We load small machined parts by hand at bench-top cells and want to sell those cells automated. For this we need a small six-axis industrial arm that bolts to the cell's table; the drive cabinet already exists.

1. Volume: 300 arms a year.
2. Load: 3 kg, with its centre of mass up to 40 mm beyond the tool face, moved with up to 1 g of acceleration (60 N at the tool face).
3. Reach: 600 mm from the base axis to the wrist centre.
4. Travel, from base to tool: ±140°, 140° in all, 155° in all, ±100°, ±105° and ±300°.
5. Speed, in the same order: at least 220, 200, 260, 260, 500 and 500°/s.
6. It returns to a taught point within ±0.03 mm.
7. The cabinet has six 200 V servo drives. Rated motor power is 1,450 W in all.
8. Mass: 26 kg at most, so that two people can lift it.
9. Room: the base fits a patch of table 200 mm wide and 250 mm deep, mating plugs not counted. The moving arm is at most 200 mm wide, because fixtures stand on both sides.
10. The table has four M8 threads, 15 mm deep, on a 150 mm square. Our grippers locate on a 31 mm spigot and an 11 mm centre bore, with M3 screws on a 25 mm circle, ten places.
11. Protection: IP54.
12. No cable or hose runs outside between base and forearm. The forearm offers one 4 mm air line and one M8 signal socket.
13. If power fails, the arm and its load must not drop.
14. It knows its position at switch-on, also after six months unplugged. Its backup supply can be renewed with the arm bolted down and without losing that position.

---

**What the shoulder has to hold**

The worst pose is the arm straight out and level. I split the 600 mm into 100 from the base axis forward to the shoulder pivot, 250 of upper arm and 250 of forearm. The tool face lies 61 mm past the wrist centre, so the load's centre is 250 + 250 + 61 + 40 = 601 mm from J2. That is 3 × 9.81 × 0.601 = 17.7 N m. By my mass estimate the links add about 28, so J2 holds 46 N m, and about 91 with 1 g of upward acceleration.

A shoulder pivot on the base axis would be simpler. With two links of 300 the same sum gives about 54 N m, more than the 52 N m rating of a size 20 strain wave reducer. With the offset, size 20 does it: 52 rated, 107 peak. Size 17, rated 31, is too small here but suits J3, which holds about 18 N m. J5 carries 3 × 9.81 × 0.101 = 3.0 N m from the load and about 0.3 from the wrist, against 3.7 rated. J4 sees the same 3.3 when the wrist is bent square, against 10. J1 lifts nothing; swinging about 3 kg m² at 14 rad/s² takes 42 N m of its 82.

Strain wave reducers also serve the ±0.03 mm, since their teeth run without play, and their crossed roller bearings carry the links.

I spend the 1,450 W as 400 W each on J1, J2 and J3, 100 W on J4 and J5, and 50 W on J6. J2 at 231.8°/s (4.05 rad/s) needs 46 × 4.05 = 186 W before losses. J3 needs less, but takes the same braked motor, so one spare covers both. J2 sets the motor speed: 38.6 rpm × 100 × 32/24 = 5,150 rpm.

**Leaving the pivots open for the harness**

A motor in line with its reducer needs no belt, but it fills the pivot, and the harness has to pass there. So the motors stand beside their joints and drive through toothed belts. The braked 400 W motor is 150 mm long with its shaft and lies across the arm. With covers, the shoulder is 181 mm wide. Covers 1 mm lower would clear one cable tie by just 0.15 mm; these clear it by 1.15 mm.

At J2 and J3 the reducer is on one side. On the other, a hollow steel stub runs in a 6805 ball bearing, and the harness, 16 mm thick in its sleeving, goes through the stub. A reducer with a crossed roller bearing and a second fixed bearing would fight each other. The stub therefore slides in its bearing and finds its own centre before its screws are tightened, so the reducer alone fixes the joint.

J1 and J4 have hollow reducers, with 29 and 14 mm bores. An acetal sleeve in each keeps the wires off the fast input shaft. The J4 sleeve leaves 11.2 mm, too small for motor plugs, so the forearm's harness ends at a relay plate in the elbow, with plugs of 8 × 5 mm and less that pass one by one. The forearm can then come off without drawing a contact.

These two joints twist the harness and have no brake, so each gets a hard stop 2° past its range. At J1 a block on the shoulder meets a polyurethane collar on a 10 mm soft steel pin. The arm at full speed holds ½ × 3 × 4.32² = 28 J; the pin should bend at about 6 kN and take that in 5 mm. It is then replaced. That force is an estimate to be tested. The sum also leaves out the motor's rotor and the wave generator, which turn 120 and 80 times as fast as the arm. With them, 6 kN over 5 mm, or 30 J, may be too little, so the pin has to be worked out again before release, and J4's brass stop likewise.

**A wrist that no cable crosses**

The J6 motor could sit in the wrist, but its cables would then cross J5, which turns at 600°/s. I put both wrist motors in the forearm. One belt drives J5 in one prong. The other drives a cross shaft on the J5 axis, and a pair of mitre gears turns the corner to the J6 reducer. The J6 motor must follow J5 to keep the tool from rolling.

The gears bring play. A shim behind each, in steps of 0.05 mm, sets it to 0.06 mm. On the 10 mm pitch radius and behind 50:1 that is 0.06/10/50 = 0.00012 rad, or 0.012 mm at a point 100 mm off the tool axis. Wave springs of 40 N hold the shafts against their stops, above the 27 N with which a wave generator can pull back.

The flat size 14 reducer's own output has the 31 mm spigot, the 11 mm bore and the M3 circle that the grippers want, so it is the tool flange.

**Hollow links at 300 a year**

The links are closed, hollow and full of bosses. Milling them from solid would turn most of each block into chips, and 300 a year is little for die-casting tools. I use sand castings in A356, with walls of about 5 mm, 1° of draft and 2.5 mm of stock on milled faces. The elbow needs care: its J3 bearing boss is 11 mm thick on a 5 mm wall, which would freeze first and cut off the feed. A pad inside brings that wall to 9 mm.

The upper arm is three castings: a barrel round J2, the arm with one side of its fork, and a side plate that closes the fork once the elbow is in. Four M6 screws join barrel and arm. Even with the full 91 N m on rows 38 mm apart, each pulls 91/0.038/2 = 1.2 kN, where an M6 of class 8.8 is tightened to about 9 kN.

Pulleys and bearing holders are turned from 6061, stubs and wrist shafts from C45. Motor plates are laser-cut steel with slots that tension the belts. The covers are moulded ABS on sponge, 1.5 mm thick and squeezed to 1.05; the base's metal plates lie on nitrile.

Two connectors sit on a panel behind the column; power uses 25 of 28 poles. Above it, a second cover carries two lithium cells, each behind its own diode, so one can be changed while the other feeds the encoders. At 0.3 mA, one 2.6 Ah cell lasts 2,600/0.3 = 8,700 h, about a year.

**Building it**

The J1 reducer goes under the shoulder, and the shoulder into the base. Barrel, upper arm, elbow and forearm follow; all but the upper arm bring their reducer with them. The J1 and J4 belts are hung before their motors, whose pulleys slide into the loops. The wrist goes into the fork with the J5 reducer's screws loose until the opposite bearing has centred it. Then come the two wrist motors, and last the covers. The harnesses are tied with each joint at mid-range.

**Check against the brief**

- Volume: the processes suit 300 a year; not costed.
- Load: met in joint torque, by calculation. J2, at 46 of 52 N m rated and 91 of 107 peak, and J5, at 3.3 of 3.7 rated and 6.6 of 12 peak, are tightest. The tilting loads on the reducers' bearings are to be tested.
- Reach: met, 600 mm.
- Travel: met, with ±160°, 160°, 176°, ±112°, ±120° and ±360°.
- Speed: met with motors that reach 5,150 rpm: 247.5, 231.8, 297, 300, 600 and 600°/s.
- Repeatability: to be tested.
- Motor power: met, 1,450 W.
- Mass: met, 23 kg.
- Room: met. The base takes 175 × 224 mm with its connectors; the arm is 181 mm wide.
- Table: met. The foot bolts reach 11 mm into it.
- Grippers: spigot, bore and threads are met, but the spigot is only 1.5 mm high, and six screw heads on a 49 mm circle stand 1.5 mm past the tool face. A gripper base wider than 43 mm needs a recess for them. Whether yours have one, and locate on so low a spigot, I still have to ask you.
- IP54: to be tested.
- Lines: met; both end in a box on the forearm.
- Power failure: missed at J4. J2, J3 and J5 have brakes. J2's must hold 46/133 = 0.35 N m at the motor; the brakes' ratings are still to be confirmed with their maker. J4 and J6 have none, so with the wrist bent the load could roll the forearm. Whether friction holds it is to be tested. A load overhead shouldn't depend on that, so J4 needs a brake before release, and elbow and fork must be redrawn for it: with a motor as long as J5's, the elbow would strike the fork's root. The friction test then remains for J6.
- Position: met, about a year on one cell. The cells are changed one at a time from behind, with the arm bolted down.

Other weak spots: J2, J3, J5 and J6 have no hard stop, only the controller's limits. With a wrong zero those limits are wrong too, and J2 or J3 could swing the arm into someone: both need hard stops before release. Where they fit and how they yield has to be worked out: even without the pull of its weight and the spin of its motor, the arm can bring up to ½ × 3 × 4.05² = 25 J to J2's stop, and only 14 mm is free between barrel and shoulder. The model still lacks these stops and the J4 brake, and still has the old elbow and fork. The first elbow casting should be sectioned to look for small voids, both in the J3 bearing boss, which the pad has to feed, and away from the bearing seats.

design.py (build123d, millimetres) builds the pieces and their assembly, and ends with product, the parts list, where each made piece names the folder of its shop programs. Its other words: bodies: what moves as one, the first standing still; joins: how the copies of a body hold; joints: a tree, each at 0 in the pose drawn; couples: gears, screws, belts and cables; cables: drawn only; order: each copy with the way it comes from, and how far; show: about six seconds of the product at work; stands: false if it is held, hung or bolted down; mounted: what a wall, door or bench holds; part_of: the larger machine; yearly: how many are made in a year; spec: the ratings, loads, sizes and flows of such a product; drives: what moves each axis; tools: tool points with their payload. Part 1 of 5:

FILE: design.py
"""Six-axis industrial arm: 3 kg at a radius of 600 mm, 23 kg, 1,450 W.

Each link is drawn in its own frame: x along the link, y along its hinge (the belts of J2, J3 and J5
run on the +y side, the harness on the -y side), z square to both. Outlines are lists of circles
(u, v, radius) in anticlockwise order, joined by tangents; a negative radius is a hollow curve.
"""
import math
from collections import defaultdict, namedtuple
from dataclasses import dataclass, replace
from functools import cache

from build123d import *


def polar(r, angle, about=(0, 0)):
    return about[0] + r * math.cos(math.radians(angle)), about[1] + r * math.sin(math.radians(angle))


def ring(pcd, count, about=(0, 0), first=None):
    """A bolt circle; it starts half a step from the u axis unless its first angle is given."""
    return [polar(pcd / 2, (180 / count if first is None else first) + 360 * k / count, about) for k in range(count)]


def grid(du, dv, about=(0, 0)):
    return [(about[0] + a * du, about[1] + b * dv) for a, b in ((1, 1), (-1, 1), (-1, -1), (1, -1))]


def turned(points, angle, about):
    """Points or circles, turned by the angle and moved to about."""
    return [(*polar(p[1], angle + 90, polar(p[0], angle, about)), *p[2:]) for p in points]


def both(half):
    """The whole of an outline or pattern from its upper half, given from right to left."""
    return [*half, *((p[0], -p[1], *p[2:]) for p in reversed(half) if p[1])]


def oblong(u0, v0, u1, v1, r):
    return [(u1 - r, v1 - r, r), (u0 + r, v1 - r, r), (u0 + r, v0 + r, r), (u1 - r, v0 + r, r)]


J2_AHEAD, J2_HIGH, ARM_LENGTH, FOREARM_LENGTH = 100, 340, 250, 250
POSE = {"J1": 41, "J2": 41, "J3": -26, "J4": -3, "J5": -19, "J6": 0}  # zero: facing the front lug, arm upright, forearm level
RANGES = {"J1": (-160, 160), "J2": (-110, 50), "J3": (-36, 140), "J4": (-112, 112), "J5": (-120, 120), "J6": (-360, 360)}
SPEEDS = {"J1": 247.5, "J2": 231.8, "J3": 297, "J4": 300, "J5": 600, "J6": 600}

# ---- Shop sizes ----
DRAFT = 1  # degrees; the column and the links' sides lean by it
STOCK, SPOT, WALL, ROOT = 2.5, 1.5, 5, 2  # castings: stock on faces and on spot faces, wall, inside radius
BLEND = 2  # the radius on cast edges that show
RIM = 4.5  # the land under a cover, and the radius round its screws
SHELL, MOULD_DRAFT, PIN_DRAFT = 2.5, 1.5, 0.6  # wall and draft of the mouldings, and of their screw holes
GASKET, GASKET_GAP = 1.0, 0.8  # rubber under metal plates, free and squeezed
FOAM, FOAM_GAP, LAND_WIDE = 1.5, 1.05, 5.6  # sponge under the mouldings, free and squeezed; a land at each screw seats on the casting
LEAD_IN, PLAY, PRESS, BEARING_FIT = 0.5, 0.04, 0.02, 0.008  # chamfer at each seat; what a pilot is under its bore; what a dowel is tight, and a bearing (k5, N7)
CLOSE_PLAY, SLIP_FIT = 0.02, 0.01  # what the wrist's pilots are under their bores (h6), and a shaft under a hub that slides on
PITCH = {2.5: 0.45, 3: 0.5, 4: 0.7, 5: 0.8, 6: 1.0, 8: 1.25}
CORE = {2.5: 2.05, 3: 2.5, 4: 3.3, 5: 4.2, 6: 5.0, 8: 6.8}
CLEAR = {2.5: 2.9, 3: 3.4, 4: 4.5, 5: 5.5, 6: 6.6, 8: 9.0}
HEAD = {2.5: 4.5, 3: 5.5, 4: 7.0, 5: 8.5, 6: 10.0, 8: 13.0}
SINK = {2.5: 5.0, 3: 6.5, 4: 8.0, 5: 10.0, 6: 12.0, 8: 19.0}
Key = namedtuple("Key", "wide long in_shaft in_hub")
KEYS = {8: Key(2, 8, 1.2, 1.0), 10: Key(3, 12, 1.8, 1.4), 14: Key(5, 20, 3.0, 2.3)}  # DIN 6885 A, by the shaft's diameter
END_WASHER, END_WASHER_D, END_SCREW, END_GAP = 1, 15, (3, 8), 0.5  # a screw and washer clamp a hub against its shoulder; the shaft ends short by the gap
DOWEL, DOWEL_LENGTH = 4, 10
ZERO_SLOT = 3  # at each joint's zero, a gauge blade drops through a slot on either side of it

# ---- Bought units ----
Frame = namedtuple("Frame", "side pilot pilot_high screw holes flange corner shaft shaft_long key_at brake encoder encoder_d sockets")
FRAME_60 = Frame(60, 50, 3, 5, tuple(ring(70, 4)), 6.5, 40, 14, 30, 18, 34, 20, 44, ((8, 23), (-8, 23)))
FRAME_40 = Frame(40, 30, 2.5, 4, tuple(ring(46, 2, first=45)), 5, 25.5, 8, 25, 11, 35, 18, 34, ((5, 14), (-7, 14)))
Motor = namedtuple("Motor", "name watts frame stator braked grams")
MOTOR_J1 = Motor("J1 motor", 400, FRAME_60, 66, False, 1100)
MOTOR_ARM = Motor("Arm motor", 400, FRAME_60, 66, True, 1600)
MOTOR_J4 = Motor("J4 motor", 100, FRAME_40, 50, False, 400)
MOTOR_J5 = Motor("J5 motor", 100, FRAME_40, 50, True, 600)
MOTOR_J6 = Motor("J6 motor", 50, FRAME_40, 38, False, 300)
# Neither plug mates with the other's socket: six poles at 3 mm for the phases, earth and brake; six small ones for the encoder.
SOCKETS, SOCKET_DEEP, SOCKET_WALL, SOCKET_HIGH, PLUG_HIGH = {"Motor plug": 13, "Encoder plug": 8}, 9, 1.5, 4, 6

# Hat-type strain wave reducers: the outer ring goes with the moving link, the hub with the one before it.
Reducer = namedtuple("Reducer", "name size ratio d ring hub_d length pilot ring_pcd ring_count ring_m hub_pcd hub_count hub_m shaft bore reach oring grams")
REDUCER_J1 = Reducer("J1", 25, 80, 110, 22, 90, 30, 60, 102, 12, 4, 77, 12, 4, 38, 29, 28, 85, 2100)
REDUCER_J2 = Reducer("J2", 20, 100, 90, 18, 75, 27, 50, 83, 8, 4, 62, 8, 4, 10, 0, 21.5, 67, 1380)
REDUCER_J3 = Reducer("J3", 17, 100, 80, 19, 64, 24, 45, 74, 12, 3, 54, 8, 4, 8, 0, 16.5, 60, 940)
REDUCER_J4 = Reducer("J4", 14, 80, 70, 14, 54, 22, 36, 64, 8, 3, 44, 8, 3, 20, 14, 26, 50, 580)
PILOT_HIGH, ORING_CORD, ORING_GROOVE = 4, 1.5, (2.1, 1.15)
# Flat cup-type unit, size 14, 50:1, at J5 and J6. At J6 its output is the tool flange: 31 h7, 11 H7, ten M3 on 25.
CUP_D, CUP_LONG, CUP_PCD, CUP_RECESS, CUP_RATIO, CUP_ORING = 55, 24.5, 49, 35, 50, 38
FLANGE_D, FLANGE_AT, FLANGE_BORE, FLANGE_PCD, FLANGE_HOLES = 31, 26, 11, 25, 10
CUP_RECESS_DEEP, WAVE_D, WAVE_FROM, WAVE_TO = 3.5, 33, 4, 11  # its wave generator comes loose, and goes in through the recess
WAVE_HUB_D, WAVE_HUB_TO, WAVE_FLAT, NOSE_WASHER_D = 9.5, 11.5, 0.4, 9
CUP_FLOOR, CUP_BOSS, CUP_HOLLOW, FLANGE_BORE_DEEP = 16.5, (18, 12), (11.5, 21), 4  # inside its output: a boss with the seat for the input shaft's nose bearing, and a hollow for the end screw
FLANGE_PIN, FLANGE_PIN_AT, FLANGE_PIN_DEEP = 3, (0, 8), 5  # the pin hole that marks J6's zero
Bearing = namedtuple("Bearing", "name bore d wide")
SUPPORT, WRIST_BEARING, SHAFT_BEARING, NOSE_BEARING = Bearing("6805", 25, 37, 7), Bearing("6906", 30, 47, 9), Bearing("698", 8, 19, 6), Bearing("687", 7, 14, 5)
MITRE_MODULE, MITRE_TEETH, MITRE_FACE, MITRE_HUB, MITRE_BACK, MITRE_SCREW, MITRE_THINNING = 1, 20, 5, 16, 25, 17.5, 0.025
# Behind each mitre gear a shim, picked from 0.2 to 0.8 in steps of 0.05, sets the backlash to 0.06. A wave spring holds each wrist shaft
# against its stop with 40 N, the way that the teeth push: more than the 27 N with which a wave generator can pull back.
SHIM, SHIM_D = 0.5, 11
SPRING_IN, SPRING_OUT, SPRING_THICK, SPRING_WAVES, SPRING_FREE, SPRING_GAP, SPRING_PRESS = 15.5, 18.8, 0.3, 3, 1.9, 1, 0.2

# ---- Belt drives ----
Belting = namedtuple("Belting", "pitch wide back line groove groove_deep")
HTD5, HTD3 = Belting(5, 9, 1.6, 0.57, 3.2, 2.2), Belting(3, 6, 1.2, 0.38, 1.9, 1.25)
# A pulley's flange lies from z = -flange to 0 with its hub below; its teeth from 0 to face, with a boss above.
# On a solid shaft it has a key, with a set screw on the key or an end screw; on a hollow shaft, two set screws on two flats.
Pulley = namedtuple("Pulley", "belting teeth bore face flange hub hub_d boss boss_d screw screw_at screw_long", defaults=(0, 0, 0))
FLANGE_OVER, RACE_BOSS, SHAFT_FLAT, FLAT_ANGLES, END_RECESS = 1.7, 11.4, 0.5, (0, 90), END_WASHER + END_SCREW[0]
PULLEY_400 = Pulley(HTD5, 24, 14, 11.5, 1.5, 10, 28, 0, 0, 4, -6.5, 5)
PULLEY_100 = Pulley(HTD3, 24, 8, 7.5, 1, 8, 18, 0, 0, 3, -5, 4)
PULLEY_J1 = Pulley(HTD5, 36, 38, 11.5, 2, 8, 50, 0, 0, 4, -6, 6)
PULLEY_J2 = Pulley(HTD5, 32, 10, 11.5, 2, 0, 0, 6, 20)
PULLEY_J3 = Pulley(HTD5, 24, 8, 11.5, 2, 0, 0, 2.5, 20)
PULLEY_J4 = Pulley(HTD3, 30, 20, 7.5, 1, 8, 30, 0, 0, 3, -5, 5)
PULLEY_WRIST = Pulley(HTD3, 24, 8, 7.5, 1.8, 0, 0, 4.5, RACE_BOSS, 3, 3.5, 4)
Drive = namedtuple("Drive", "motor driver driven belt plane")  # plane: the belt's middle, from the motor's face
DRIVES = {"J1": Drive(MOTOR_J1, PULLEY_400, PULLEY_J1, 255, 24), "J2": Drive(MOTOR_ARM, PULLEY_400, PULLEY_J2, 365, 22),
          "J3": Drive(MOTOR_ARM, PULLEY_400, PULLEY_J3, 395, 23), "J4": Drive(MOTOR_J4, PULLEY_100, PULLEY_J4, 186, 17.5),
          "J5": Drive(MOTOR_J5, PULLEY_100, PULLEY_WRIST, 324, 19), "J6": Drive(MOTOR_J6, PULLEY_100, PULLEY_WRIST, 237, 19)}


def pitch_radius(pulley):
    return pulley.teeth * pulley.belting.pitch / (2 * math.pi)


def tip_radius(pulley):
    return round(pitch_radius(pulley) - pulley.belting.line, 2)


def centres(joint):
    """The distance between the pulleys at which the stock belt is taut."""
    big, small = pitch_radius(DRIVES[joint].driven), pitch_radius(DRIVES[joint].driver)
    free = DRIVES[joint].belt - math.pi * (big + small)
    return round((free + math.sqrt(free ** 2 - 8 * (big - small) ** 2)) / 4, 1)


# Motor plates: x is the line of the belt; the slots tension it. The long one's hollow ends clear a cover screw's boss.
Plate = namedtuple("Plate", "frame thick outline slots screw travel")
PLATE_WIDE = Plate(FRAME_60, 6.35, both([(27, 27, 5), (16, 37, 5), (-16, 37, 5), (-27, 27, 5)]), grid(13, 36.5), 4, 4)
PLATE_LONG = Plate(FRAME_60, 6.35, both([(55, 0, -15), (38, 15, 5), (26, 26.5, 5), (-26, 26.5, 5), (-38, 15, 5), (-55, 0, -15)]), grid(36.5, 13), 4, 2)
PLATE_SMALL = Plate(FRAME_40, 4.76, both([(18, 18, 3.5), (12, 26, 3.5), (-12, 26, 3.5), (-18, 18, 3.5)]), grid(9, 24.5), 3, 4)

# ---- Base ----
FOOT, FOOT_HIGH, FOOT_CORNER, FOOT_BOLTS, FOOT_SEAT = 175, 24, 8, 150, 22.4
DATUM_WIDE, DATUM_AT = 98, 88.5
FOOT_WASHER, FOOT_BOLT_LONG = 1.6, 35  # the bolts go 11 into the machine table
COLUMN_R, COLUMN_TOP, COLUMN_EDGE, COLUMN_ROOT, NECK_R, NECK_TOP = 79.5, 183, 7, 5, 63, 194
COLUMN_ROOM, DECK_UNDER, BASE_LEDGE = 72.5, 160, 21
BOX_HALF, BOX_BACK, BOX_TOP, BOX_FRAME = 62, 112, 166, 12  # the connector box behind the column
ZERO_LUG_WIDE, ZERO_LUG_TOP = 19, 189
NAME_PAD_WIDE, NAME_PAD_TOP = 50, 144
# J1's stop: the zero block meets a thick collar 2 degrees past the range. The soft steel pin in it bends, at about 6 kN, before
# anything else gives, takes the 28 J of the loaded arm at full speed in 5 mm, and is then replaced
STOP_AT, STOP_SEAT, STOP_PIN, STOP_TOP, STOP_D, STOP_HIGH = (0, 75), 182, (10, 35), 198, 22, 15
NECK_SEAL_D, NECK_SEAL_HIGH, NECK_SEAL_SQUEEZE = 118, 5, 0.4  # a wiper keeps splash out of the neck
J1_FACE, J1_MOTOR_FACE = 199, 124
J1_MOTOR_AT = (0, centres("J1"))
BOTTOM_DEEP, SHEET = 10, 4.76
BOTTOM_IN = BOTTOM_DEEP - GASKET_GAP
BOTTOM_OPENING = [(47, 80, 8), (-47, 80, 8), (-63, 46, -8), (0, 0, 68), (63, 46, -8)]
BOTTOM_RECESS = [(49, 90, 10), (-49, 90, 10), (-69, 59, -10), (0, 0, 80), (69, 59, -10)]
PANEL, PANEL_OPENING = oblong(-54, 8, 54, 68, 6), oblong(-42, BASE_LEDGE + 1, 42, 58, 6)
HATCH, HATCH_OPENING = oblong(-54, 71, 54, 161, 6), oblong(-42, 82, 42, 150, 6)  # the battery cover; it also opens on the J1 belt
POWER_AT, SIGNAL_AT, AIR_AT, EARTH_AT = (25, 39), (-23, 38), (0, 29), (0, 52)
Connector = namedtuple("Connector", "at d flange holes pin rings")  # rings: the pins round the middle one
POWER = Connector(POWER_AT, 30.8, 36.5, 29.2, 1.6, (9, 18))  # Trim Trio, shell size 20, 28 contacts of size 16
SIGNAL = Connector(SIGNAL_AT, 25, 33.5, 27, 0.8, (6, 11, 16, 21))  # MIL-DTL-38999, shell size 17
CONNECTOR_IN, CONNECTOR_OUT = 14, 18
BAR_AT, BAR_SIZE, BAR_HOLES, BAR_WIRE_HIGH = (0, 73), (70, 8, 9), 62, 4  # the earth bar on the bare bottom plate
BAR_WAYS = [6.5 * (k - 3.5) for k in range(8)]  # one for each earth core: the panel's, the six motors' and the supply's
FITTING_THREAD, BARB, USER_SOCKET_THREAD = 5, 6, 10  # each barb stands free behind its wall
BOARD_AT, BOARD_SIZE, BOARD_HOLES, BOARD_THICK, BOARD_SPACER, SPACER_STUD = (0, 116), (78, 64), (35, 28), 1.6, 6, 4
HOLDER_PEGS, PEG_D = [(-23.25, 6), (23.25, -6)], 2.65
CELLS, CELL_D, CELL_LONG = [(0, 19), (0, 0)], 14.5, 50.5
BOARD_PLUGS = [(9 * (k - 2.5), -25) for k in range(6)]  # an outlet for each encoder

# ---- Shoulder ----
J2_AT = (J2_AHEAD, J2_HIGH)
CHEEK_ANGLE = 215  # from J2 to the motor
J2_MOTOR_AT = polar(centres("J2"), CHEEK_ANGLE, J2_AT)
SHOULDER = [(58, 208, 15), (61, 243, 12), (*J2_AT, -67), (18, 319, 12), (-29, 276, 55), (-34, 243, 50)]
SHOULDER_HALF, SHOULDER_EDGE, SHOULDER_SEAM, SHOULDER_FLOOR, SHOULDER_ROOM = 57, 10, -56, 213, 49
SHOULDER_OPENING = oblong(-39, 219, 39, 310, 14)
CHEEK = both([(centres("J2"), 0, 54), (50, 168.5, -125), (0, 0, 50.5)])
CHEEK_SCREWS = both([(centres("J2") + 50, 0), (centres("J2"), 50), (0, 46), (-46, 0)])
CHEEK_IN, CHEEK_RIM, CHEEK_HUB_SEAT, CHEEK_STUB_SEAT, J2_MOTOR_FACE = 58, 70, 66, 64, 55
CHEEK_WAY, WAY_R = (-14, 37.5), 9.2  # where the harness passes the motor, in its sleeve
CHEEK_WINDOW = turned([(0, 0, 25), (10, 24, 7), (*CHEEK_WAY, WAY_R), (-19, 35.5, WAY_R)], CHEEK_ANGLE, J2_MOTOR_AT)
CHEEK_LUG, J2_STUB_TURN = (54, 18), -37
CHEEK_EDGE_MARKS, CHEEK_EDGE_DEEP = [(26, 225), (50, 242), (59, 254)], 2.5  # three blind holes in its lower edge
EJECTOR_MARKS, EJECTOR_D = [(-47, 314), (-47, 267), (-47, 209), (-27, 231), (0, 208), (50, 208)], 8
SIDE_HOLES = [(-45, 233), (-45, 223)]
BLOCK_BACK, BLOCK_FRONT, BLOCK_HOOK, BLOCK_HALF, BLOCK_LOW, BLOCK_TOP, BLOCK_SLOT_DEEP = 62, 82, 66, 12, 192, 224, 9
BLOCK_FACE, BLOCK_PLAY, BLOCK_BOSS = 74, 0.08, (49, 17, 231)  # the block is let into a close pocket, whose walls take the stop's blow and keep the zero; the boss behind it

# ---- Upper arm ----
BARREL_R, ARM_HALF, ARM_SEAM = 52.5, 56, 56
BARREL = both([(62, 42, 2), (46, 80, -38), (0, 0, BARREL_R)])
BARREL_ROOM = both([(36, 28, 8), (0, 0, 47.5)])
BARREL_LUG, BARREL_MARKS = (64, 10), [(0, -51, BARREL_R + 1), (43, 49, 44.5)]  # a lug with a pin hole; x, y and height of two small pads, the first for J2's zero
J2_ZERO, J3_ZERO, J4_ZERO, J5_ZERO = 51, 45, 48.5, 29.5  # the floors of the zero slots, from the axis
ARM_COVER = both([(ARM_LENGTH, 0, 49), (197, 141, -100), (132, 1, 50), (103, 8, 42)])
ARM = both([*ARM_COVER[:4], (48, 36, 6)])
ARM_SCREWS = both([(ARM_LENGTH + 44.5, 0), (ARM_LENGTH, 44.5), (105, 45.5), (65, 0)])
ARM_JOINT, ARM_RIM, ARM_BOSS, ARM_BOSS_R, FORK_ROOT, ARM_FLANGE = 48, 70, 42.5, 48, 149.5, 64
ARM_SCOOP = ((112, -51), (156, -23), 46, 20)  # two points of its floor, half its width, its corner radius; the forearm's covers swing through it
FORK_CORNER, SWING_BEVEL, SWING_BEVEL_AT = 8, 2.5, [(154, -48), (176, -43)]  # the covers also pass the fork's corner, and a bevel on the side plate's inner edge
TAB_END = ARM_SEAM + 0.3  # the side plate's end is milled, just clear of the barrel's flange
ARM_HUB_SEAT, ARM_STUB_SEAT, ARM_PLATE_FLOOR, J3_MOTOR_FACE = 67, 49, 55.5, 52
J3_AT, J3_MOTOR_AT = (ARM_LENGTH, 0), (ARM_LENGTH - centres("J3"), 0)
ARM_WAY, ARM_WAY_D, WAY_BUSH_AT, WAY_BUSH_LONG = (74.5, 13), 30, 41, 25
ROOT_SEAT, ROOT_SEAT_D, PLUG_SQUEEZE = FORK_ROOT - 2, 14.5, 0.4  # closed rubber plugs seal the four driver holes in the fork's root, in the bore and on a spot face

# ---- Elbow ----
ELBOW = [(42, -65, 16), (46, 42, 12), (-14, 8, 46), (-66, 11, -6), (-69, -6, 9), (-45, -48, 33)]
ELBOW_HALF, ELBOW_EDGE, ELBOW_SEAM, ELBOW_TOP, NOSE_R, NOSE_FRONT = 41, 8, -50, 54, 40, 71
ELBOW_FACET = ((42, 70), (58, 46))  # the cone that takes the box's upper corners down to the nose
ELBOW_BEVEL = ((ELBOW_HALF, -62), (31, -81))  # the flat along each lower edge, which runs on over the cap
ELBOW_PADS, PAD_TOP, PAD_HALF, LAMP_AT = [(29, 14), (-27, 13)], 57, 35, (-11, 0)
ELBOW_OPENING, ELBOW_ROOM, ELBOW_BOSS = oblong(-30.5, -75, 30.5, 28.5, 10), 36, 30
FEED_WIDE, FEED_THICK, FEED_SLOPE = 24, 9, 30  # a pad inside the wall feeds the J3 bearing's boss from the J4 deck as the casting freezes
J4_FACE, J4_DECK, J4_BRACKET, J4_MOTOR_FACE = 81, 51, 4, 20  # the deck holds the J4 mount clear of the cored wall
J4_MOTOR_AT = (0, -centres("J4"))
DOG_IN, DOG_OUT, DOG_THICK, DOG_EAR = 35.4, 42, 7, 5.5  # the brass segment on the forearm's heel
STOP_LUG_HALF, STOP_LUG_IN, STOP_LUG_OUT = 4.5, 41, 51  # the lug under the nose reaches over the joint; the ears meet it 2 degrees past J4's range
DOG_EARS = [polar(41, 38), polar(41, 142)]

# ---- Forearm and wrist ----
J5_AT = (FOREARM_LENGTH, 0)
FORE_COVER = both([(*J5_AT, 32), (214, 71, -40), (178, 22, 20), (116, 15, 22), (97, 4, 15)])
FORE = both([*FORE_COVER[:3], (76, 31, 6)])
FORE_SCREWS = both([(FOREARM_LENGTH + 28, 0), polar(28, 110, J5_AT), (149, 35.5), (86, 0)])
FORE_RIM, PRONG_IN, FORE_ROOT, FORE_MOTOR_FACE, FORE_ROOM, PRONG_FLOOR, FORE_BACK_WALL = 54, 42, 197, 41, 35, 47, 10
FORE_CORNER = ((J4_FACE, 38, 38), (J4_FACE, FORE_RIM, 21), (107, FORE_RIM, 38.5))  # the facet at each rear corner
FORE_SCOOP = ((158, 41), (200, 24), 36, 25)
FORE_WINDOW = both([(183, 14, 7), (107, 14, 7), (99, 5, 7)])
FORE_MARKS = [(206, 218, 36), (FOREARM_LENGTH - 4, FOREARM_LENGTH + 4, 35)]
J5_MOTOR_AT, J6_MOTOR_AT = (FOREARM_LENGTH - centres("J5"), 0), (FOREARM_LENGTH - centres("J6"), 0)
USER_SEAT, USER_TOP, USER_BACK, USER_FRONT, USER_HALF, USER_PORTS = 40, 62, 89, 126, 17, [(-8.5, 52), (8.5, 52)]
USER_EDGE, USER_LOW = 4, USER_SEAT + GASKET_GAP
USER_WAY, USER_WAY_D, USER_WALL, USER_PAD, USER_FLANGE = (100, 0), 12, 5, 30.5, (15, 1)
USER_ROOM = both([(USER_FRONT - 5, 0, -5), (USER_FRONT - USER_WALL - 4.5, 9, 4.5), (104, 8, 5.5), (*USER_WAY, USER_WAY_D / 2)])  # a lobe behind each port
FORE_LUG = (88, 6, 52)
WRIST_R, WRIST_HALF, SNOUT_R, J6_FACE, WRIST_LUG = 31.5, 41, 28.5, 35, (19, 12, 35)
WRIST_RIM, WRIST_RIM_WIDE = 32.5, 6  # the raised band beside each prong
WRIST_WEB, WRIST_ROOM, TRUNNION_SEAT, WRIST_PILOT, WRIST_PILOT_D = 11.5, 32, 31, 2, 37
HOLDER_D, HOLDER_FLANGE, HOLDER_THICK, HOLDER_EAR, HOLDER_PCD, HOLDER_COLLAR, LIP, LIP_D = 23, 41, 3.5, 3.3, 28, 3, 1.5, 16.5
TRUNNION_FLANGE, TRUNNION_PCD, TRUNNION_SHOULDER, TRUNNION_END, CROSS_COLLAR, COLLAR_D = 46, 39, 33, 24, 14, 11.5  # its end stays 1.5 inside the J6 belt's track
# The J5 reducer lies on a face that is finished in one clamping with the 6906's seat. It floats there with its holder until that bearing has centred it.
FORK_STOCK, J5_FLOAT, WRIST_DATUM_D = 0.3, 0.5, 16  # the last is the bore that carries the J5 axis from one side of the wrist to the other
GREASE_AT, GREASE_SEAT, GREASE_SINK, GREASE_SEAL = (-8, 0), 24.5, 12, 1  # the mitre gears run in 8 g of lithium EP grease, NLGI 1, renewed through a port in the wrist's back
STUB_FLANGE, STUB_THICK, STUB_PILOT, STUB_STEP, STUB_LONG, STUB_BORE, STUB_PCD = 45, 3, 28, 9, 16, 20, 37
# The reducer alone fixes J2 and J3: each stub slides in its bearing (g6), stands clear of its side, and finds its centre before it is screwed tight.
STUB_SLIDE, STUB_FLOAT, STUB_PLAY = 0.012, 1, 0.4
SLEEVE_FLANGE, SLEEVE_WALL = 3, {29: 2, 14: 1}
SLEEVE_BEAD, SLEEVE_RELIEF = 0.5, 0.3  # the flange bears on the link with a narrow bead, which yields and lets the reducer seat
Circlip = namedtuple("Circlip", "seat groove thick wide back lug eye")
CIRCLIP_IN, CIRCLIP_OUT = Circlip(19, 20, 1.0, 1.1, 2.2, 3.9, 2), Circlip(30, 28.6, 1.5, 1.6, 3.5, 5, 2)  # DIN 472 and DIN 471

# ---- Covers: height, height of the upright wall, width of the bevel, edge radius, height of the screws' seat ----
Cover = namedtuple("Cover", "outline screws high wall bevel edge seat")
SHOULDER_COVER = Cover(CHEEK, CHEEK_SCREWS, 19.5, 9, 10, 3, 8)
UPPER_COVER = Cover(ARM_COVER, ARM_SCREWS, 16.5, 5, 17, 3, 4.5)
FOREARM_COVER = Cover(FORE_COVER, FORE_SCREWS, 17, 5.5, 10, 2.8, 4)
FOREARM_STEPS = [(70, 2), (115, 17), (192, 17), (201, 14.5), (267, 14.5), (290, 3)]  # its crown, from above
NOTCH, CAP_LEAN, CAP_SEAT = 6.4, 3, 5

# ---- Harness ----
BUNDLE_R, SLEEVING, BUNDLE_BEND, TIGHT_BEND, TIE_HIGH, TIE_SHEET, TIE_AT = 7.5, 0.5, 20, 15, 13.9, 1.21, 21  # braided sleeving covers it wherever it moves
WRIST_BUNDLE_R, RISER_AT, RISER_TIE, RISER_TOP, TIE_POST_AT, TIE_POST = 5.6, 99, 16, 27.5, (94.5, 7.2), (4, 30)  # in the forearm they rise beside a post, and are tied to it
# The forearm's harness plugs in at a relay plate, which stands on two pillars behind the J4 mount. Its plugs pass the J4 sleeve one by one.
PILLARS, PILLAR_ACROSS, PILLAR_LONG, PILLAR_THREAD, RELAY_SHEET, RELAY_EAR = [(-24.5, -21.5), (24.5, -21.5)], 8, 65, 8, 2.28, 3.9
RELAY_KINDS = {"Power": 8, "Encoder": 7, "User": 6}  # by their widths, no plug fits another kind's coupler
RELAY_DEEP, RELAY_WALL, COUPLER_LONG, COUPLER_SOCKET, RELAY_PLUG_LONG, COUPLER_BARB = 5, 1, 14, 6, 10, 0.5
RELAYS = {("J5", "Power"): (22, -10), ("J5", "Encoder"): (14, -23), ("J6", "Power"): (4, -23), ("J6", "Encoder"): (2, -10), ("user", "User"): (-6, -23)}
RELAY_AIR = (12, -10)
# Each harness is tied to a pillar: where along it, toward which side, and the radius of its sleeve.
Lashing = namedtuple("Lashing", "pillar x angle r")
MAIN_LASHING, WRIST_LASHING = Lashing(PILLARS[0], -33, 78, BUNDLE_R + SLEEVING), Lashing(PILLARS[1], 0, 136, WRIST_BUNDLE_R + SLEEVING)
MAIN_AT, WRIST_LEADS_AT = (polar(PILLAR_ACROSS / 2 + t.r, t.angle, t.pillar) for t in (MAIN_LASHING, WRIST_LASHING))


# ======== Sketches and features ========
# A "way" such as "+Y" is the side from which a feature is cut. Its points are (y, z), (x, z) or (x, y).
PLANES = {"X": Plane.YZ, "Y": Plane.XZ, "Z": Plane.XY}


def sign(way):
    return 1 if way[0] == "+" else -1


def against(way):
    return ("-" if way[0] == "+" else "+") + way[1]


def spot(way, point, level):
    u, v = point[:2]
    return Vector({"X": (level, u, v), "Y": (u, level, v), "Z": (u, v, level)}[way[-1]])


def seat(way, level, point=(0, 0), angle=0):
    """A place on that face, with z along the way and x at the angle."""
    return Location(Plane(spot(way, point, level), spot(way, polar(1, angle), 0), spot(way, (0, 0), sign(way))))


def arcs(circles, inset=0):
    """For each circle: its centre and radius, and the angles at which the outline meets and leaves it."""
    circles = [(u, v, r - inset) for u, v, r in circles]
    leave = [math.degrees(math.atan2(b[1] - a[1], b[0] - a[0]) - math.acos((a[2] - b[2]) / math.dist(a[:2], b[:2])))
             for a, b in zip(circles, circles[1:] + circles[:1])]
    return [(c[:2], c[2], a, a + ((b - a) % 360 if c[2] >= 0 else -((a - b) % 360))) for c, a, b in zip(circles, leave[-1:] + leave, leave)]


def outline(circles, inset=0):
    with BuildSketch() as sketch:
        if len(circles) == 1:
            with Locations(circles[0][:2]):
                Circle(circles[0][2] - inset)
        else:
            corners = arcs(circles, inset)
            with BuildLine():
                for (centre, r, a, b), (next_centre, next_r, c, _) in zip(corners, corners[1:] + corners[:1]):
                    if r:
                        ThreePointArc(polar(r, a, centre), polar(r, (a + b) / 2, centre), polar(r, b, centre))
                    Line(polar(r, b, centre), polar(next_r, c, next_centre))
            make_face()
    face = sketch.face()
    return face if face.normal_at().Z > 0 else -face


def nearest(circles, point):
    """The place on the outline that lies nearest to the point."""
    return tuple(outline(circles).outer_wire().closest_points(Vertex(*point, 0))[0])[:2]


def toward(start, end):
    return math.degrees(math.atan2(end[1] - start[1], end[0] - start[0]))


def prism(axis, circles, start, end, inset=0, taper=0):
    """The outline extruded along the axis; with a taper it narrows from start to end."""
    normal = -1 if axis == "Y" else 1
    plane = PLANES[axis].offset(normal * start)
    with BuildPart() as part:
        extrude(plane * outline(circles, inset), amount=abs(end - start), taper=taper)
        if normal * (end - start) < 0:
            mirror(about=plane, mode=Mode.REPLACE)
    return part.part


def rod(axis, point, d, start, end, taper=0):
    return prism(axis, [(*point, d / 2)], start, end, taper=taper)


def rounded(solid, axis, level, r=ROOT):
    """The solid with the edges on that level rounded."""
    return solid.fillet(r, solid.edges().filter_by_position(getattr(Axis, axis), level - 0.01, level + 0.01))


def recess(axis, point, d, floor, mouth):
    return rounded(rod(axis, point, d, floor, mouth), axis, floor)


def block(x0, x1, y0, y1, z0, z1):
    return prism("Z", oblong(min(x0, x1), min(y0, y1), max(x0, x1), max(y0, y1), 0), z0, z1)


def drafted(axis, circles, low, high, inset=0):
    """A prism with draft both ways from the parting at 0."""
    with BuildPart() as part:
        add([prism(axis, circles, 0, end, inset, DRAFT) for end in (low, high)])
    return part.part


def gap(circles, reach):
    """A gap through a casting that is pulled along z: it widens both ways from the parting."""
    with BuildPart() as part:
        add([prism("Z", circles, end, 0, -reach * math.tan(math.radians(DRAFT)), DRAFT) for end in (-reach, reach)])
    return part.part


def spun(profile):
    """A profile of (radius, z) revolved about z."""
    with BuildPart() as part:
        with BuildSketch(Plane.XZ):
            with BuildLine():
                Polyline(*profile, close=True)
            make_face()
        revolve(axis=Axis.Z)
    return part.part


def bevel_plane(inset, lean=0, seam=0):
    """The elbow's bevel on the -y side, facing inward."""
    (y0, z0), (y1, z1) = ELBOW_BEVEL
    inward = Vector(0, z0 - z1, y0 - y1).normalized()
    return Plane(Vector(seam, -y0, z0) + inward * inset, z_dir=inward + Vector(math.tan(math.radians(lean)), 0, 0))


def pillow(circles, half, edge, inset=0, lean=0, seam=0):
    """A side outline made solid, with draft from y = 0 and rounded edges; lean draws its sides in behind the seam."""
    side = Plane((seam, inset - half, 0), z_dir=(math.sin(math.radians(lean)), math.cos(math.radians(lean)), 0))
    with BuildPart() as part:
        add(prism("Y", circles, 0, -half - 10, inset, DRAFT))
        split(bisect_by=side)
        fillet(part.faces().filter_by(Plane(side.origin, z_dir=side.z_dir)).sort_by(Axis.Y)[0].edges(), edge)
        if circles is ELBOW:
            split(bisect_by=bevel_plane(inset, lean, seam))
        mirror(about=Plane.XZ)
    return part.part


def scoop(shape, side=1, grow=0):
    """A trough that slopes into a link's face, toward its fork."""
    (x0, z0), (x1, z1), half, r = shape
    along = Vector(x1 - x0, 0, side * (z1 - z0)).normalized()
    plane = Plane(Vector(x0, 0, side * z0) - along * 25, x_dir=(0, math.copysign(1, side * z0), 0), z_dir=along)
    with BuildPart() as part:
        extrude(plane * outline(oblong(-half, 0, half, 70, r), -grow), amount=90)
    return part.part


def tray(axis, circles, screws, floor, mouth, taper=0):
    """The room under a cover: inside its land, less a boss at each screw."""
    with BuildPart() as part:
        add(rounded(prism(axis, circles, mouth, floor, RIM, taper), axis, floor))
        add([prism(axis, [(*p, RIM)], mouth, floor, taper=-taper / 2) for p in screws], mode=Mode.SUBTRACT)
    return part.part


@dataclass
class Flat:
    """A milled face: all that stands over the level, inside the box (u0, v0, u1, v1)."""
    way: str
    level: float
    box: tuple
    stock: float = STOCK

    def solids(self):
        return [prism(self.way[1], oblong(*self.box, 0), self.level, self.level + sign(self.way) * (self.stock + 0.5))]


@dataclass
class Pocket:
    """A milled pocket or window; cast: it is cast to within the stock, so only its wall is cut."""
    way: str
    top: float
    floor: float
    circles: list
    cast: bool = False

    def solids(self):
        return [prism(self.way[1], self.circles, self.floor, self.top)]


@dataclass
class Profile:
    """The outline that is milled round a turned flange of diameter d."""
    way: str
    top: float
    floor: float
    circles: list
    d: float

    def solids(self):
        return [rod(self.way[1], (0, 0), self.d + 1, self.floor, self.top) - prism(self.way[1], self.circles, self.floor, self.top)]


@dataclass
class Bore:
    """A round recess. mouth: the level of its lead-in, if it is an H7 seat; cored: what is open before it is cut; island: what is left standing in it."""
    way: str
    top: float
    floor: float
    at: tuple
    d: float
    mouth: float = None
    cored: float = 0
    island: float = 0

    def solids(self):
        made = [rod(self.way[1], self.at, self.d, self.floor, self.top)]
        if self.island:
            made = [made[0] - rod(self.way[1], self.at, self.island, self.floor, self.top)]
        if self.mouth is not None:
            r = self.d / 2
            made.append(seat(self.way, self.mouth, self.at) * spun([(0, -2 * LEAD_IN), (r - LEAD_IN, -2 * LEAD_IN), (r + LEAD_IN, 0), (0, 0)]))
        return made


@dataclass
class Underface:
    """A round face that is finished by a disc cutter, through a smaller bore above it."""
    way: str
    top: float
    floor: float
    at: tuple
    d: float

    def solids(self):
        return [rod(self.way[1], self.at, self.d, self.floor, self.top)]


@dataclass
class Bevel:
    """A straight length of the outline's edge, between two places near it, that is milled off at 45 degrees; the cutter's point runs beside the outline."""
    way: str
    top: float
    wide: float
    circles: list
    places: list
    beside: float = 1

    @property
    def floor(self):
        return self.top - sign(self.way) * (self.wide + self.beside)

    @property
    def ends(self):
        return [nearest([(u, v, r + self.beside) for u, v, r in self.circles], p) for p in self.places]

    def solids(self):
        return [prism(self.way[1], [(*p, self.wide + self.beside + 1) for p in self.ends], self.top + sign(self.way), self.floor + sign(self.way) * self.beside / 2, taper=45)]


@dataclass
class Holes:
    """kind: "drill", "flat" (a counterbore or spot face), "ream" or "tap" (drawn at the major diameter)."""
    way: str
    top: float
    floor: float
    points: list
    d: float
    kind: str = "drill"

    @property
    def drilled(self):
        """The level that the drill's full diameter reaches."""
        return self.floor - sign(self.way) * {"tap": 1.6 * PITCH.get(self.d, 0), "ream": 1}.get(self.kind, 0)

    @property
    def drill(self):
        return {"tap": CORE.get(self.d), "ream": round(self.d) - 0.2}.get(self.kind, self.d)

    def solids(self):
        r, small, deep, deeper = self.d / 2, self.drill / 2, abs(self.top - self.floor), abs(self.top - self.drilled)
        point = 0 if self.kind == "flat" else small * math.tan(math.radians(20))
        steps = [(r, -deep), (small, -deep), (small, -deeper)] if small < r else [(r, -deep)]
        hole = spun([(0, 0), (r, 0), *steps, (0, -deeper - point)])
        return [seat(self.way, self.top, p) * hole for p in self.points]


@dataclass
class Screws:
    """Socket screws that go in from the way: their heads bear at head, and the two pieces meet at joint."""
    way: str
    head: float
    joint: float
    points: list
    m: int
    long: int

    def clear(self, flip=False):
        past = sign(self.way)
        if flip:
            return Holes(against(self.way), self.joint, self.head + past, self.points, CLEAR[self.m])
        return Holes(self.way, self.head, self.joint - past, self.points, CLEAR[self.m])

    def sunk(self, top):
        return Holes(self.way, top, self.head, self.points, SINK[self.m], "flat")

    def tapped(self, through=0):
        """Blind, or through a wall of that thickness."""
        floor = self.joint - sign(self.way) * (through + 2.2 * PITCH[self.m]) if through else self.head - sign(self.way) * (self.long + 1.6 * PITCH[self.m])
        return Holes(self.way, self.joint, floor, self.points, self.m, "tap")


def machine(cuts):
    """Takes the machined features off the part that is being built."""
    add([solid for cut in cuts for solid in cut.solids()], mode=Mode.SUBTRACT)


# ======== Screwed joints ========
# Screws and set screws go in with thread locker, which also seals the threads that pass through a wall. Machined metal faces
# without a gasket or O-ring (cheek, barrel, side plate, reducer hubs) take anaerobic flange sealant. Neither is drawn
def ring_screws(reducer, way, face, long):
    return Screws(way, face + sign(way) * reducer.ring, face, ring(reducer.ring_pcd, reducer.ring_count), reducer.ring_m, long)


def hub_screws(reducer, way, head, joint, about, long):
    return Screws(way, head, joint, ring(reducer.hub_pcd, reducer.hub_count, about), reducer.hub_m, long)


def cover_screws(cover, way, rim, points):
    return Screws(way, sign(way) * (rim + FOAM_GAP + cover.seat), sign(way) * rim, points, 3, 16 if cover.seat > 6 else 12)


def plate_screws(plate, way, joint, about, angle, long):
    return Screws(way, joint + sign(way) * plate.thick, joint, turned(plate.slots, angle, about), plate.screw, long)


J1_HUB, J2_FACE, J3_HUB, J4_HUB = J1_FACE - REDUCER_J1.length, CHEEK_IN - REDUCER_J2.length, 61, J4_FACE - REDUCER_J4.length
J3_FACE, J5_OUTPUT = J3_HUB - REDUCER_J3.length, PRONG_IN - FLANGE_AT
J1_RING_SCREWS = ring_screws(REDUCER_J1, "-Z", J1_FACE, 30)
J2_RING_SCREWS = ring_screws(REDUCER_J2, "+Y", J2_FACE, 25)
J3_RING_SCREWS = ring_screws(REDUCER_J3, "+Y", J3_FACE, 25)
J4_RING_SCREWS = ring_screws(REDUCER_J4, "-X", J4_FACE, 20)
J1_HUB_SCREWS = hub_screws(REDUCER_J1, "-Z", DECK_UNDER, J1_HUB, (0, 0), 16)
J2_HUB_SCREWS = hub_screws(REDUCER_J2, "+Y", CHEEK_HUB_SEAT, CHEEK_IN, J2_AT, 16)
J3_HUB_SCREWS = hub_screws(REDUCER_J3, "+Y", ARM_HUB_SEAT, J3_HUB, J3_AT, 12)
J4_HUB_SCREWS = hub_screws(REDUCER_J4, "-X", J4_DECK - J4_BRACKET, J4_HUB, (0, 0), 20)
J5_OUTPUT_SCREWS = Screws("-Y", WRIST_WEB, J5_OUTPUT, ring(FLANGE_PCD, FLANGE_HOLES)[1:-1], 3, 10)
# Every second screw of the J5 reducer also holds the J5 holder, by an ear of its flange.
J5_CUP_SCREWS = Screws("+Y", PRONG_FLOOR, PRONG_IN, ring(CUP_PCD, 6, J5_AT)[1::2], 3, 12)
J5_HOLDER_SCREWS = Screws("+Y", PRONG_FLOOR + HOLDER_THICK, PRONG_IN, ring(CUP_PCD, 6, J5_AT)[::2], 3, 16)
HOLDER_EARS = ring(CUP_PCD, 6)[::2]
HOLDER_OUTLINE = [circle for ear in HOLDER_EARS for circle in ((*ear, HOLDER_EAR), (0, 0, HOLDER_FLANGE / 2))]
J6_CUP_SCREWS = Screws("+X", J6_FACE + CUP_LONG, J6_FACE, ring(CUP_PCD, 6, first=0), 3, 30)
J6_HOLDER_SCREWS = Screws("+X", J6_FACE + CUP_RECESS_DEEP - 3, J6_FACE - HOLDER_COLLAR, ring(HOLDER_PCD, 3), 2.5, 10)
TRUNNION_SCREWS = Screws("-Y", -TRUNNION_SEAT - 4, -TRUNNION_SEAT, ring(TRUNNION_PCD, 4), 3, 10)
GREASE_SCREW = Screws("-X", -GREASE_SEAT - GREASE_SEAL, -GREASE_SEAT, [GREASE_AT], 5, 8)
J1_PLATE_SCREWS = plate_screws(PLATE_WIDE, "-Z", J1_MOTOR_FACE + PLATE_WIDE.thick, J1_MOTOR_AT, 90, 12)
J2_PLATE_SCREWS = plate_screws(PLATE_WIDE, "+Y", J2_MOTOR_FACE, J2_MOTOR_AT, CHEEK_ANGLE, 12)
J3_PLATE_SCREWS = plate_screws(PLATE_LONG, "+Y", J3_MOTOR_FACE, J3_MOTOR_AT, 0, 12)
J4_PLATE_SCREWS = plate_screws(PLATE_SMALL, "-X", J4_MOTOR_FACE + PLATE_SMALL.thick, J4_MOTOR_AT, 90, 10)
J5_PLATE_SCREWS = plate_screws(PLATE_SMALL, "+Y", FORE_MOTOR_FACE, J5_MOTOR_AT, 0, 10)
J6_PLATE_SCREWS = plate_screws(PLATE_SMALL, "-Y", -FORE_MOTOR_FACE, J6_MOTOR_AT, 0, 10)
SIDES = ("+Y", "-Y")
SHOULDER_COVER_SCREWS = {way: cover_screws(SHOULDER_COVER, way, CHEEK_RIM, turned(CHEEK_SCREWS, CHEEK_ANGLE, J2_AT)) for way in SIDES}
UPPER_COVER_SCREWS = {way: cover_screws(UPPER_COVER, way, ARM_RIM, ARM_SCREWS) for way in SIDES}
FOREARM_COVER_SCREWS = {way: cover_screws(FOREARM_COVER, way, FORE_RIM, FORE_SCREWS) for way in SIDES}
SHOULDER_CAP_SCREWS = Screws("-X", SHOULDER_SEAM - FOAM_GAP - CAP_SEAT, SHOULDER_SEAM, grid(48, 46, (0, 260)), 3, 12)
ELBOW_CAP_SCREWS = Screws("-X", ELBOW_SEAM - FOAM_GAP - CAP_SEAT, ELBOW_SEAM, grid(35, 31, (0, -18)), 3, 12)
FOOT_SCREWS = Screws("+Z", FOOT_SEAT, 0, grid(FOOT_BOLTS / 2, FOOT_BOLTS / 2), 8, FOOT_BOLT_LONG)
FOOT_DOWELS = [(-83.5 + 4, 50), (83.5 - 4, -50)]
BOTTOM_SCREWS = Screws("-Z", BOTTOM_IN - SHEET, BOTTOM_DEEP, [*(polar(74, a) for a in (20, -30, -90, -150, 160)), (-38, 94), (38, 94)], 4, 12)
PANEL_SCREWS = Screws("+Y", BOX_BACK + GASKET_GAP + SHEET, BOX_BACK, grid(48, 22, (0, 38)), 4, 12)
HATCH_SCREWS = replace(PANEL_SCREWS, points=grid(48, 37, BOARD_AT))
BLOCK_SCREWS = Screws("+X", BLOCK_FRONT - 3, BLOCK_BACK, grid(6.5, 5, (0, 213)), 3, 25)
CHEEK_BOLTS = Screws("-Y", -CHEEK_STUB_SEAT, -CHEEK_IN, [polar(36, CHEEK_ANGLE + a, J2_MOTOR_AT) for a in (35, -15, -65, -125, 150)], 5, 14)
CHEEK_DOWELS = [polar(36, CHEEK_ANGLE + a, J2_MOTOR_AT) for a in (10, -95)]
J2_STUB_SCREWS = Screws("-Y", -CHEEK_STUB_SEAT - STUB_THICK, -CHEEK_STUB_SEAT, ring(STUB_PCD, 4, J2_AT, 45 + J2_STUB_TURN), 3, 8)
J3_STUB_SCREWS = Screws("-Y", -ARM_STUB_SEAT - STUB_THICK, -ARM_STUB_SEAT, ring(STUB_PCD, 4, J3_AT), 3, 8)
ARM_BOLTS = Screws("+X", ARM_FLANGE, ARM_SEAM, grid(18, 19), 6, 20)
ARM_DOWELS = [(-36, 28), (10, -33)]
PLATE_BOLTS = Screws("-Y", -ARM_PLATE_FLOOR + SPOT, -ARM_JOINT, [(93, 37), (93, -37), (117, -39), (141, 39)], 4, 14)
PLATE_TAB_SCREWS = Screws("-Y", -ARM_HALF + 3.5, -ARM_JOINT, [(60.5, z) for z in (-35, -24, 24, 35)], 3, 10)
PLATE_DOWELS = [(105, -37), (124, 38)]
DOG_SCREWS = Screws("-X", J4_FACE - DOG_THICK + 3.5, J4_FACE, DOG_EARS, 3, 8)
USER_SCREWS = Screws("+Z", USER_LOW + 4, USER_SEAT, both([(USER_FRONT - 5, 0), (USER_BACK + 4.5, USER_HALF - 4)]), 3, 10)
RELAY_FRONT = J4_PLATE_SCREWS.joint - PILLAR_LONG
RELAY_SCREWS = Screws("-X", RELAY_FRONT - RELAY_SHEET, RELAY_FRONT, PILLARS, 4, 10)
PILLAR_STUDS = Screws("-X", J4_PLATE_SCREWS.joint, J4_PLATE_SCREWS.joint, PILLARS, 4, PILLAR_THREAD)
BAR_SCREWS = Screws("+Z", BOTTOM_IN + BAR_SIZE[2] + 0.5, BOTTOM_IN, [(side * BAR_HOLES / 2, BAR_AT[1]) for side in (1, -1)], 4, 14)
# Harness brackets: link, side, seat, place of the tie's middle and the way the harness runs there.
Tie = namedtuple("Tie", "body way level at angle")
CHEEK_WAY_AT = turned([CHEEK_WAY], CHEEK_ANGLE, J2_MOTOR_AT)[0]
CHEEK_RUN = toward(CHEEK_WAY_AT, J2_AT)
TIES = [Tie("base", "+Z", BOTTOM_IN, (0, 24), -90), Tie("shoulder", "-Y", -CHEEK_STUB_SEAT, polar(-36, CHEEK_RUN, J2_AT), CHEEK_RUN),
        Tie("upper arm", "-Y", -57, (110, 31), 180)]

TIE_HOLES = [(-TIE_AT, 4), (-TIE_AT, -4)]
TIE_SCREWS = [Screws(t.way, t.level + sign(t.way) * TIE_SHEET, t.level, turned(TIE_HOLES, t.angle, t.at), 3, 6) for t in TIES]


# ======== Castings: the outside with its stock, the room that the core leaves, and what is machined ========
def casting(outside, room):
    with BuildPart() as part:
        add(outside)
        add(room, mode=Mode.SUBTRACT)
    return part.part


def scoop_rim(part, shape):
    """The edges in which a scoop, just cut, meets the link's face."""
    return [e for e in part.edges(Select.NEW) if e.center().X < shape[1][0] + 12]


def motor_window(about, angle):
    return turned(oblong(-FRAME_60.side / 2 - 2, -FRAME_60.side / 2 - 1, FRAME_60.side / 2 + 1, FRAME_60.side / 2 + 1, 6.4), angle, about)


def plate_seat(plate, about, angle, margin=1):
    return turned([(u, v, r + margin) for u, v, r in plate.outline], angle, about)


def dowel_holes(way, face, points, deep=DOWEL_LENGTH / 2 + 0.5, tight=False):
    return Holes(way, face, face - sign(way) * deep, points, DOWEL + (-PRESS if tight else PRESS), "ream")


def zero_slot(way, top, floor, start, end):
    return Pocket(way, top, floor, [(*start, ZERO_SLOT / 2), (*end, ZERO_SLOT / 2)])


@cache
def base_outside():
    lean, half, c = math.tan(math.radians(DRAFT)), FOOT / 2, FOOT_CORNER
    foot = [(*p, 2) for a in (0, 90, 180, 270) for p in turned([(half - 2, half - c - 1), (half - c - 1, half - 2)], a, (0, 0))]
    top_r, neck_top = COLUMN_R - lean * (COLUMN_TOP - FOOT_HIGH), NECK_TOP + STOCK
    with BuildPart() as part:
        add(prism("Z", foot, -STOCK, FOOT_HIGH, taper=DRAFT))
        fillet(part.edges().group_by(Axis.Z)[-1], 1.4)
        with BuildSketch(Plane.XZ) as column:
            with BuildLine():
                Polyline((0, FOOT_HIGH - 1), (COLUMN_R + COLUMN_ROOT + 0.5, FOOT_HIGH - 1), (COLUMN_R + COLUMN_ROOT + 0.5, FOOT_HIGH), (COLUMN_R, FOOT_HIGH), (top_r, COLUMN_TOP),
                         (NECK_R, COLUMN_TOP), (NECK_R - 0.3, neck_top), (0, neck_top), close=True)
            make_face()
            for corner, r in (((COLUMN_R, FOOT_HIGH), COLUMN_ROOT), ((top_r, COLUMN_TOP), COLUMN_EDGE), ((NECK_R, COLUMN_TOP), 2.5)):
                fillet(column.vertices().sort_by_distance((*corner, 0))[0], r)
        revolve(axis=Axis.Z)
        box = prism("Z", oblong(-BOX_HALF, 0, BOX_HALF, BOX_BACK + STOCK + 2.5, 8), -STOCK, BOX_TOP, taper=DRAFT)
        add(rounded(box, "Z", BOX_TOP, 4))
        add(prism("Z", oblong(-DATUM_WIDE / 2, -DATUM_AT - STOCK, DATUM_WIDE / 2, -half + 6, 1.5), -STOCK, FOOT_HIGH - 0.3, taper=DRAFT))
        add(prism("Z", oblong(-COLUMN_R - 1.5, -NAME_PAD_WIDE / 2, -COLUMN_R + 9, NAME_PAD_WIDE / 2, 4), FOOT_HIGH - 2, NAME_PAD_TOP, taper=DRAFT))
        lug = prism("Z", oblong(-ZERO_LUG_WIDE / 2, -top_r + 0.7, ZERO_LUG_WIDE / 2, -NECK_R + 3, 2), COLUMN_TOP - 9, ZERO_LUG_TOP, taper=DRAFT)
        add(rounded(lug, "Z", ZERO_LUG_TOP, BLEND - 0.5))
        fillet(part.edges(Select.NEW), BLEND)
        add(rod("Z", STOP_AT, STOP_D + 5, BOX_TOP - 2, STOP_SEAT + SPOT, DRAFT))
    return part.part


@cache
def base_room():
    roof, ledge = DECK_UNDER - SPOT, BASE_LEDGE
    column = prism("Z", [(0, 0, COLUMN_ROOM + 1.5)], ledge, roof, taper=DRAFT)
    box = prism("Z", oblong(-BOX_HALF + WALL, 0, BOX_HALF - WALL, BOX_BACK - BOX_FRAME, 8), ledge, roof, taper=DRAFT)
    with BuildPart() as part:
        add([rounded(rounded(s, "Z", roof, 3), "Z", ledge) for s in (column, box)])
        add([rod("Z", p, 13, roof + 1, J1_PLATE_SCREWS.joint - SPOT, DRAFT) for p in J1_PLATE_SCREWS.points], mode=Mode.SUBTRACT)
        add([prism("Z", BOTTOM_OPENING, -STOCK - 1, ledge + 3), *(prism("Y", opening, BOX_BACK - BOX_FRAME - 6, BOX_BACK + 2 * STOCK + 1) for opening in (PANEL_OPENING, HATCH_OPENING))])
        add(rod("Z", (0, 0), REDUCER_J1.pilot - 2 * STOCK, roof - 1, NECK_TOP))
        add(recess("Z", (0, 0), REDUCER_J1.d - 2, J1_HUB + STOCK, NECK_TOP + STOCK + 1))
    return part.part


BASE_CUTS = [
    Flat("-Z", 0, (-92, -95, 92, 122)),
    Pocket("-Z", 0, BOTTOM_DEEP, BOTTOM_RECESS),
    Bore("-Z", DECK_UNDER - SPOT - 0.5, DECK_UNDER, (0, 0), 86, cored=54),
    Holes("-Z", J1_PLATE_SCREWS.joint - SPOT - 0.5, J1_PLATE_SCREWS.joint, J1_PLATE_SCREWS.points, 15, "flat"),
    J1_PLATE_SCREWS.tapped(), BOTTOM_SCREWS.tapped(), FOOT_SCREWS.clear(flip=True),
    Holes("-Z", 0, 10, FOOT_DOWELS, 6, "ream"),
    Flat("+Z", NECK_TOP, (-66, -66, 66, 66)),
    Bore("+Z", NECK_TOP, J1_HUB, (0, 0), REDUCER_J1.d + 3, cored=54),
    Bore("+Z", NECK_TOP, NECK_TOP - NECK_SEAL_HIGH, (0, 0), NECK_SEAL_D, cored=REDUCER_J1.d),
    Bore("+Z", J1_HUB, DECK_UNDER - 0.5, (0, 0), REDUCER_J1.pilot, mouth=J1_HUB, cored=54),
    J1_HUB_SCREWS.clear(flip=True), FOOT_SCREWS.sunk(FOOT_HIGH + 1),
    Bore("+Z", COLUMN_TOP + 3, STOP_SEAT, STOP_AT, STOP_D + 1), Holes("+Z", STOP_SEAT, STOP_TOP - STOP_PIN[1], [STOP_AT], STOP_PIN[0] - PRESS, "ream"),
    zero_slot("+Z", ZERO_LUG_TOP + 0.5, COLUMN_TOP + 0.5, (0, -80), (0, -71)),
    Pocket("-Z", 0, FOOT_HIGH + 1, oblong(-62, -DATUM_AT - 20, 62, -DATUM_AT, 9.8), cast=True),
    *(Pocket(way, top, BOX_TOP / 2 - sign(way), oblong(-74, BOX_BACK, 74, BOX_BACK + 20, 9.8), cast=True) for way, top in (("-Z", 0), ("+Z", BOX_TOP + 1)))]
PANEL_THREADS = replace(PANEL_SCREWS, points=PANEL_SCREWS.points + HATCH_SCREWS.points).tapped()


@cache
def make_base():
    with BuildPart() as part:
        add(casting(base_outside(), base_room()))
        machine([*BASE_CUTS, PANEL_THREADS])
    return part.part


CHEEK_OUTLINE = turned(CHEEK, CHEEK_ANGLE, J2_AT)


@cache
def shoulder_outside():
    pads = []
    for start, end, r in ((-40, -CHEEK_IN - STOCK, 52), (40, CHEEK_IN + 1, 53)):
        pads.append(rod("Y", J2_MOTOR_AT, 2 * r, start, end, DRAFT) & prism("Y", SHOULDER, start, end, 2, DRAFT))
    with BuildPart() as part:
        add(pillow(SHOULDER, SHOULDER_HALF, SHOULDER_EDGE))
        add(drafted("Y", oblong(SHOULDER_SEAM - STOCK, J1_FACE - STOCK, 120, 380, 0), -70, 70), mode=Mode.INTERSECT)
        add(pads)
        add(prism("Y", CHEEK_OUTLINE, CHEEK_IN + 0.5, CHEEK_RIM + STOCK, taper=DRAFT))
        add(rod("Y", J2_AT, REDUCER_J2.hub_d + 3, CHEEK_IN + 1, CHEEK_IN - SPOT, 10))
        add(tray("Y", CHEEK_OUTLINE, SHOULDER_COVER_SCREWS["+Y"].points, CHEEK_HUB_SEAT + SPOT, CHEEK_RIM + STOCK, 2), mode=Mode.SUBTRACT)
        add(prism("Y", plate_seat(PLATE_WIDE, J2_MOTOR_AT, CHEEK_ANGLE, -0.5), CHEEK_RIM, J2_MOTOR_FACE + SPOT, taper=2), mode=Mode.SUBTRACT)
        add([rod("Y", p, EJECTOR_D, -SHOULDER_HALF + 0.4, -SHOULDER_HALF - 1) for p in EJECTOR_MARKS if math.dist(p, J2_MOTOR_AT) > 56.5], mode=Mode.SUBTRACT)
    return part.part


@cache
def shoulder_room():
    with BuildPart() as part:
        add(prism("Y", SHOULDER, -SHOULDER_ROOM, SHOULDER_ROOM, WALL + 0.5))
        add(prism("Y", oblong(SHOULDER_SEAM + 9, SHOULDER_FLOOR, 62.5, 380, 6), -60, 60), mode=Mode.INTERSECT)
        fillet(part.edges().group_by(Axis.Y)[0] + part.edges().group_by(Axis.Y)[-1], 4)
        add(prism("Y", oblong(BLOCK_BOSS[0], J1_FACE, BLOCK_FACE, BLOCK_BOSS[2], 4), -BLOCK_BOSS[1], BLOCK_BOSS[1]), mode=Mode.SUBTRACT)
        fillet(part.edges(Select.NEW), ROOT)
        add(prism("X", SHOULDER_OPENING, SHOULDER_SEAM - STOCK - 1, SHOULDER_SEAM + 20))
    return part.part
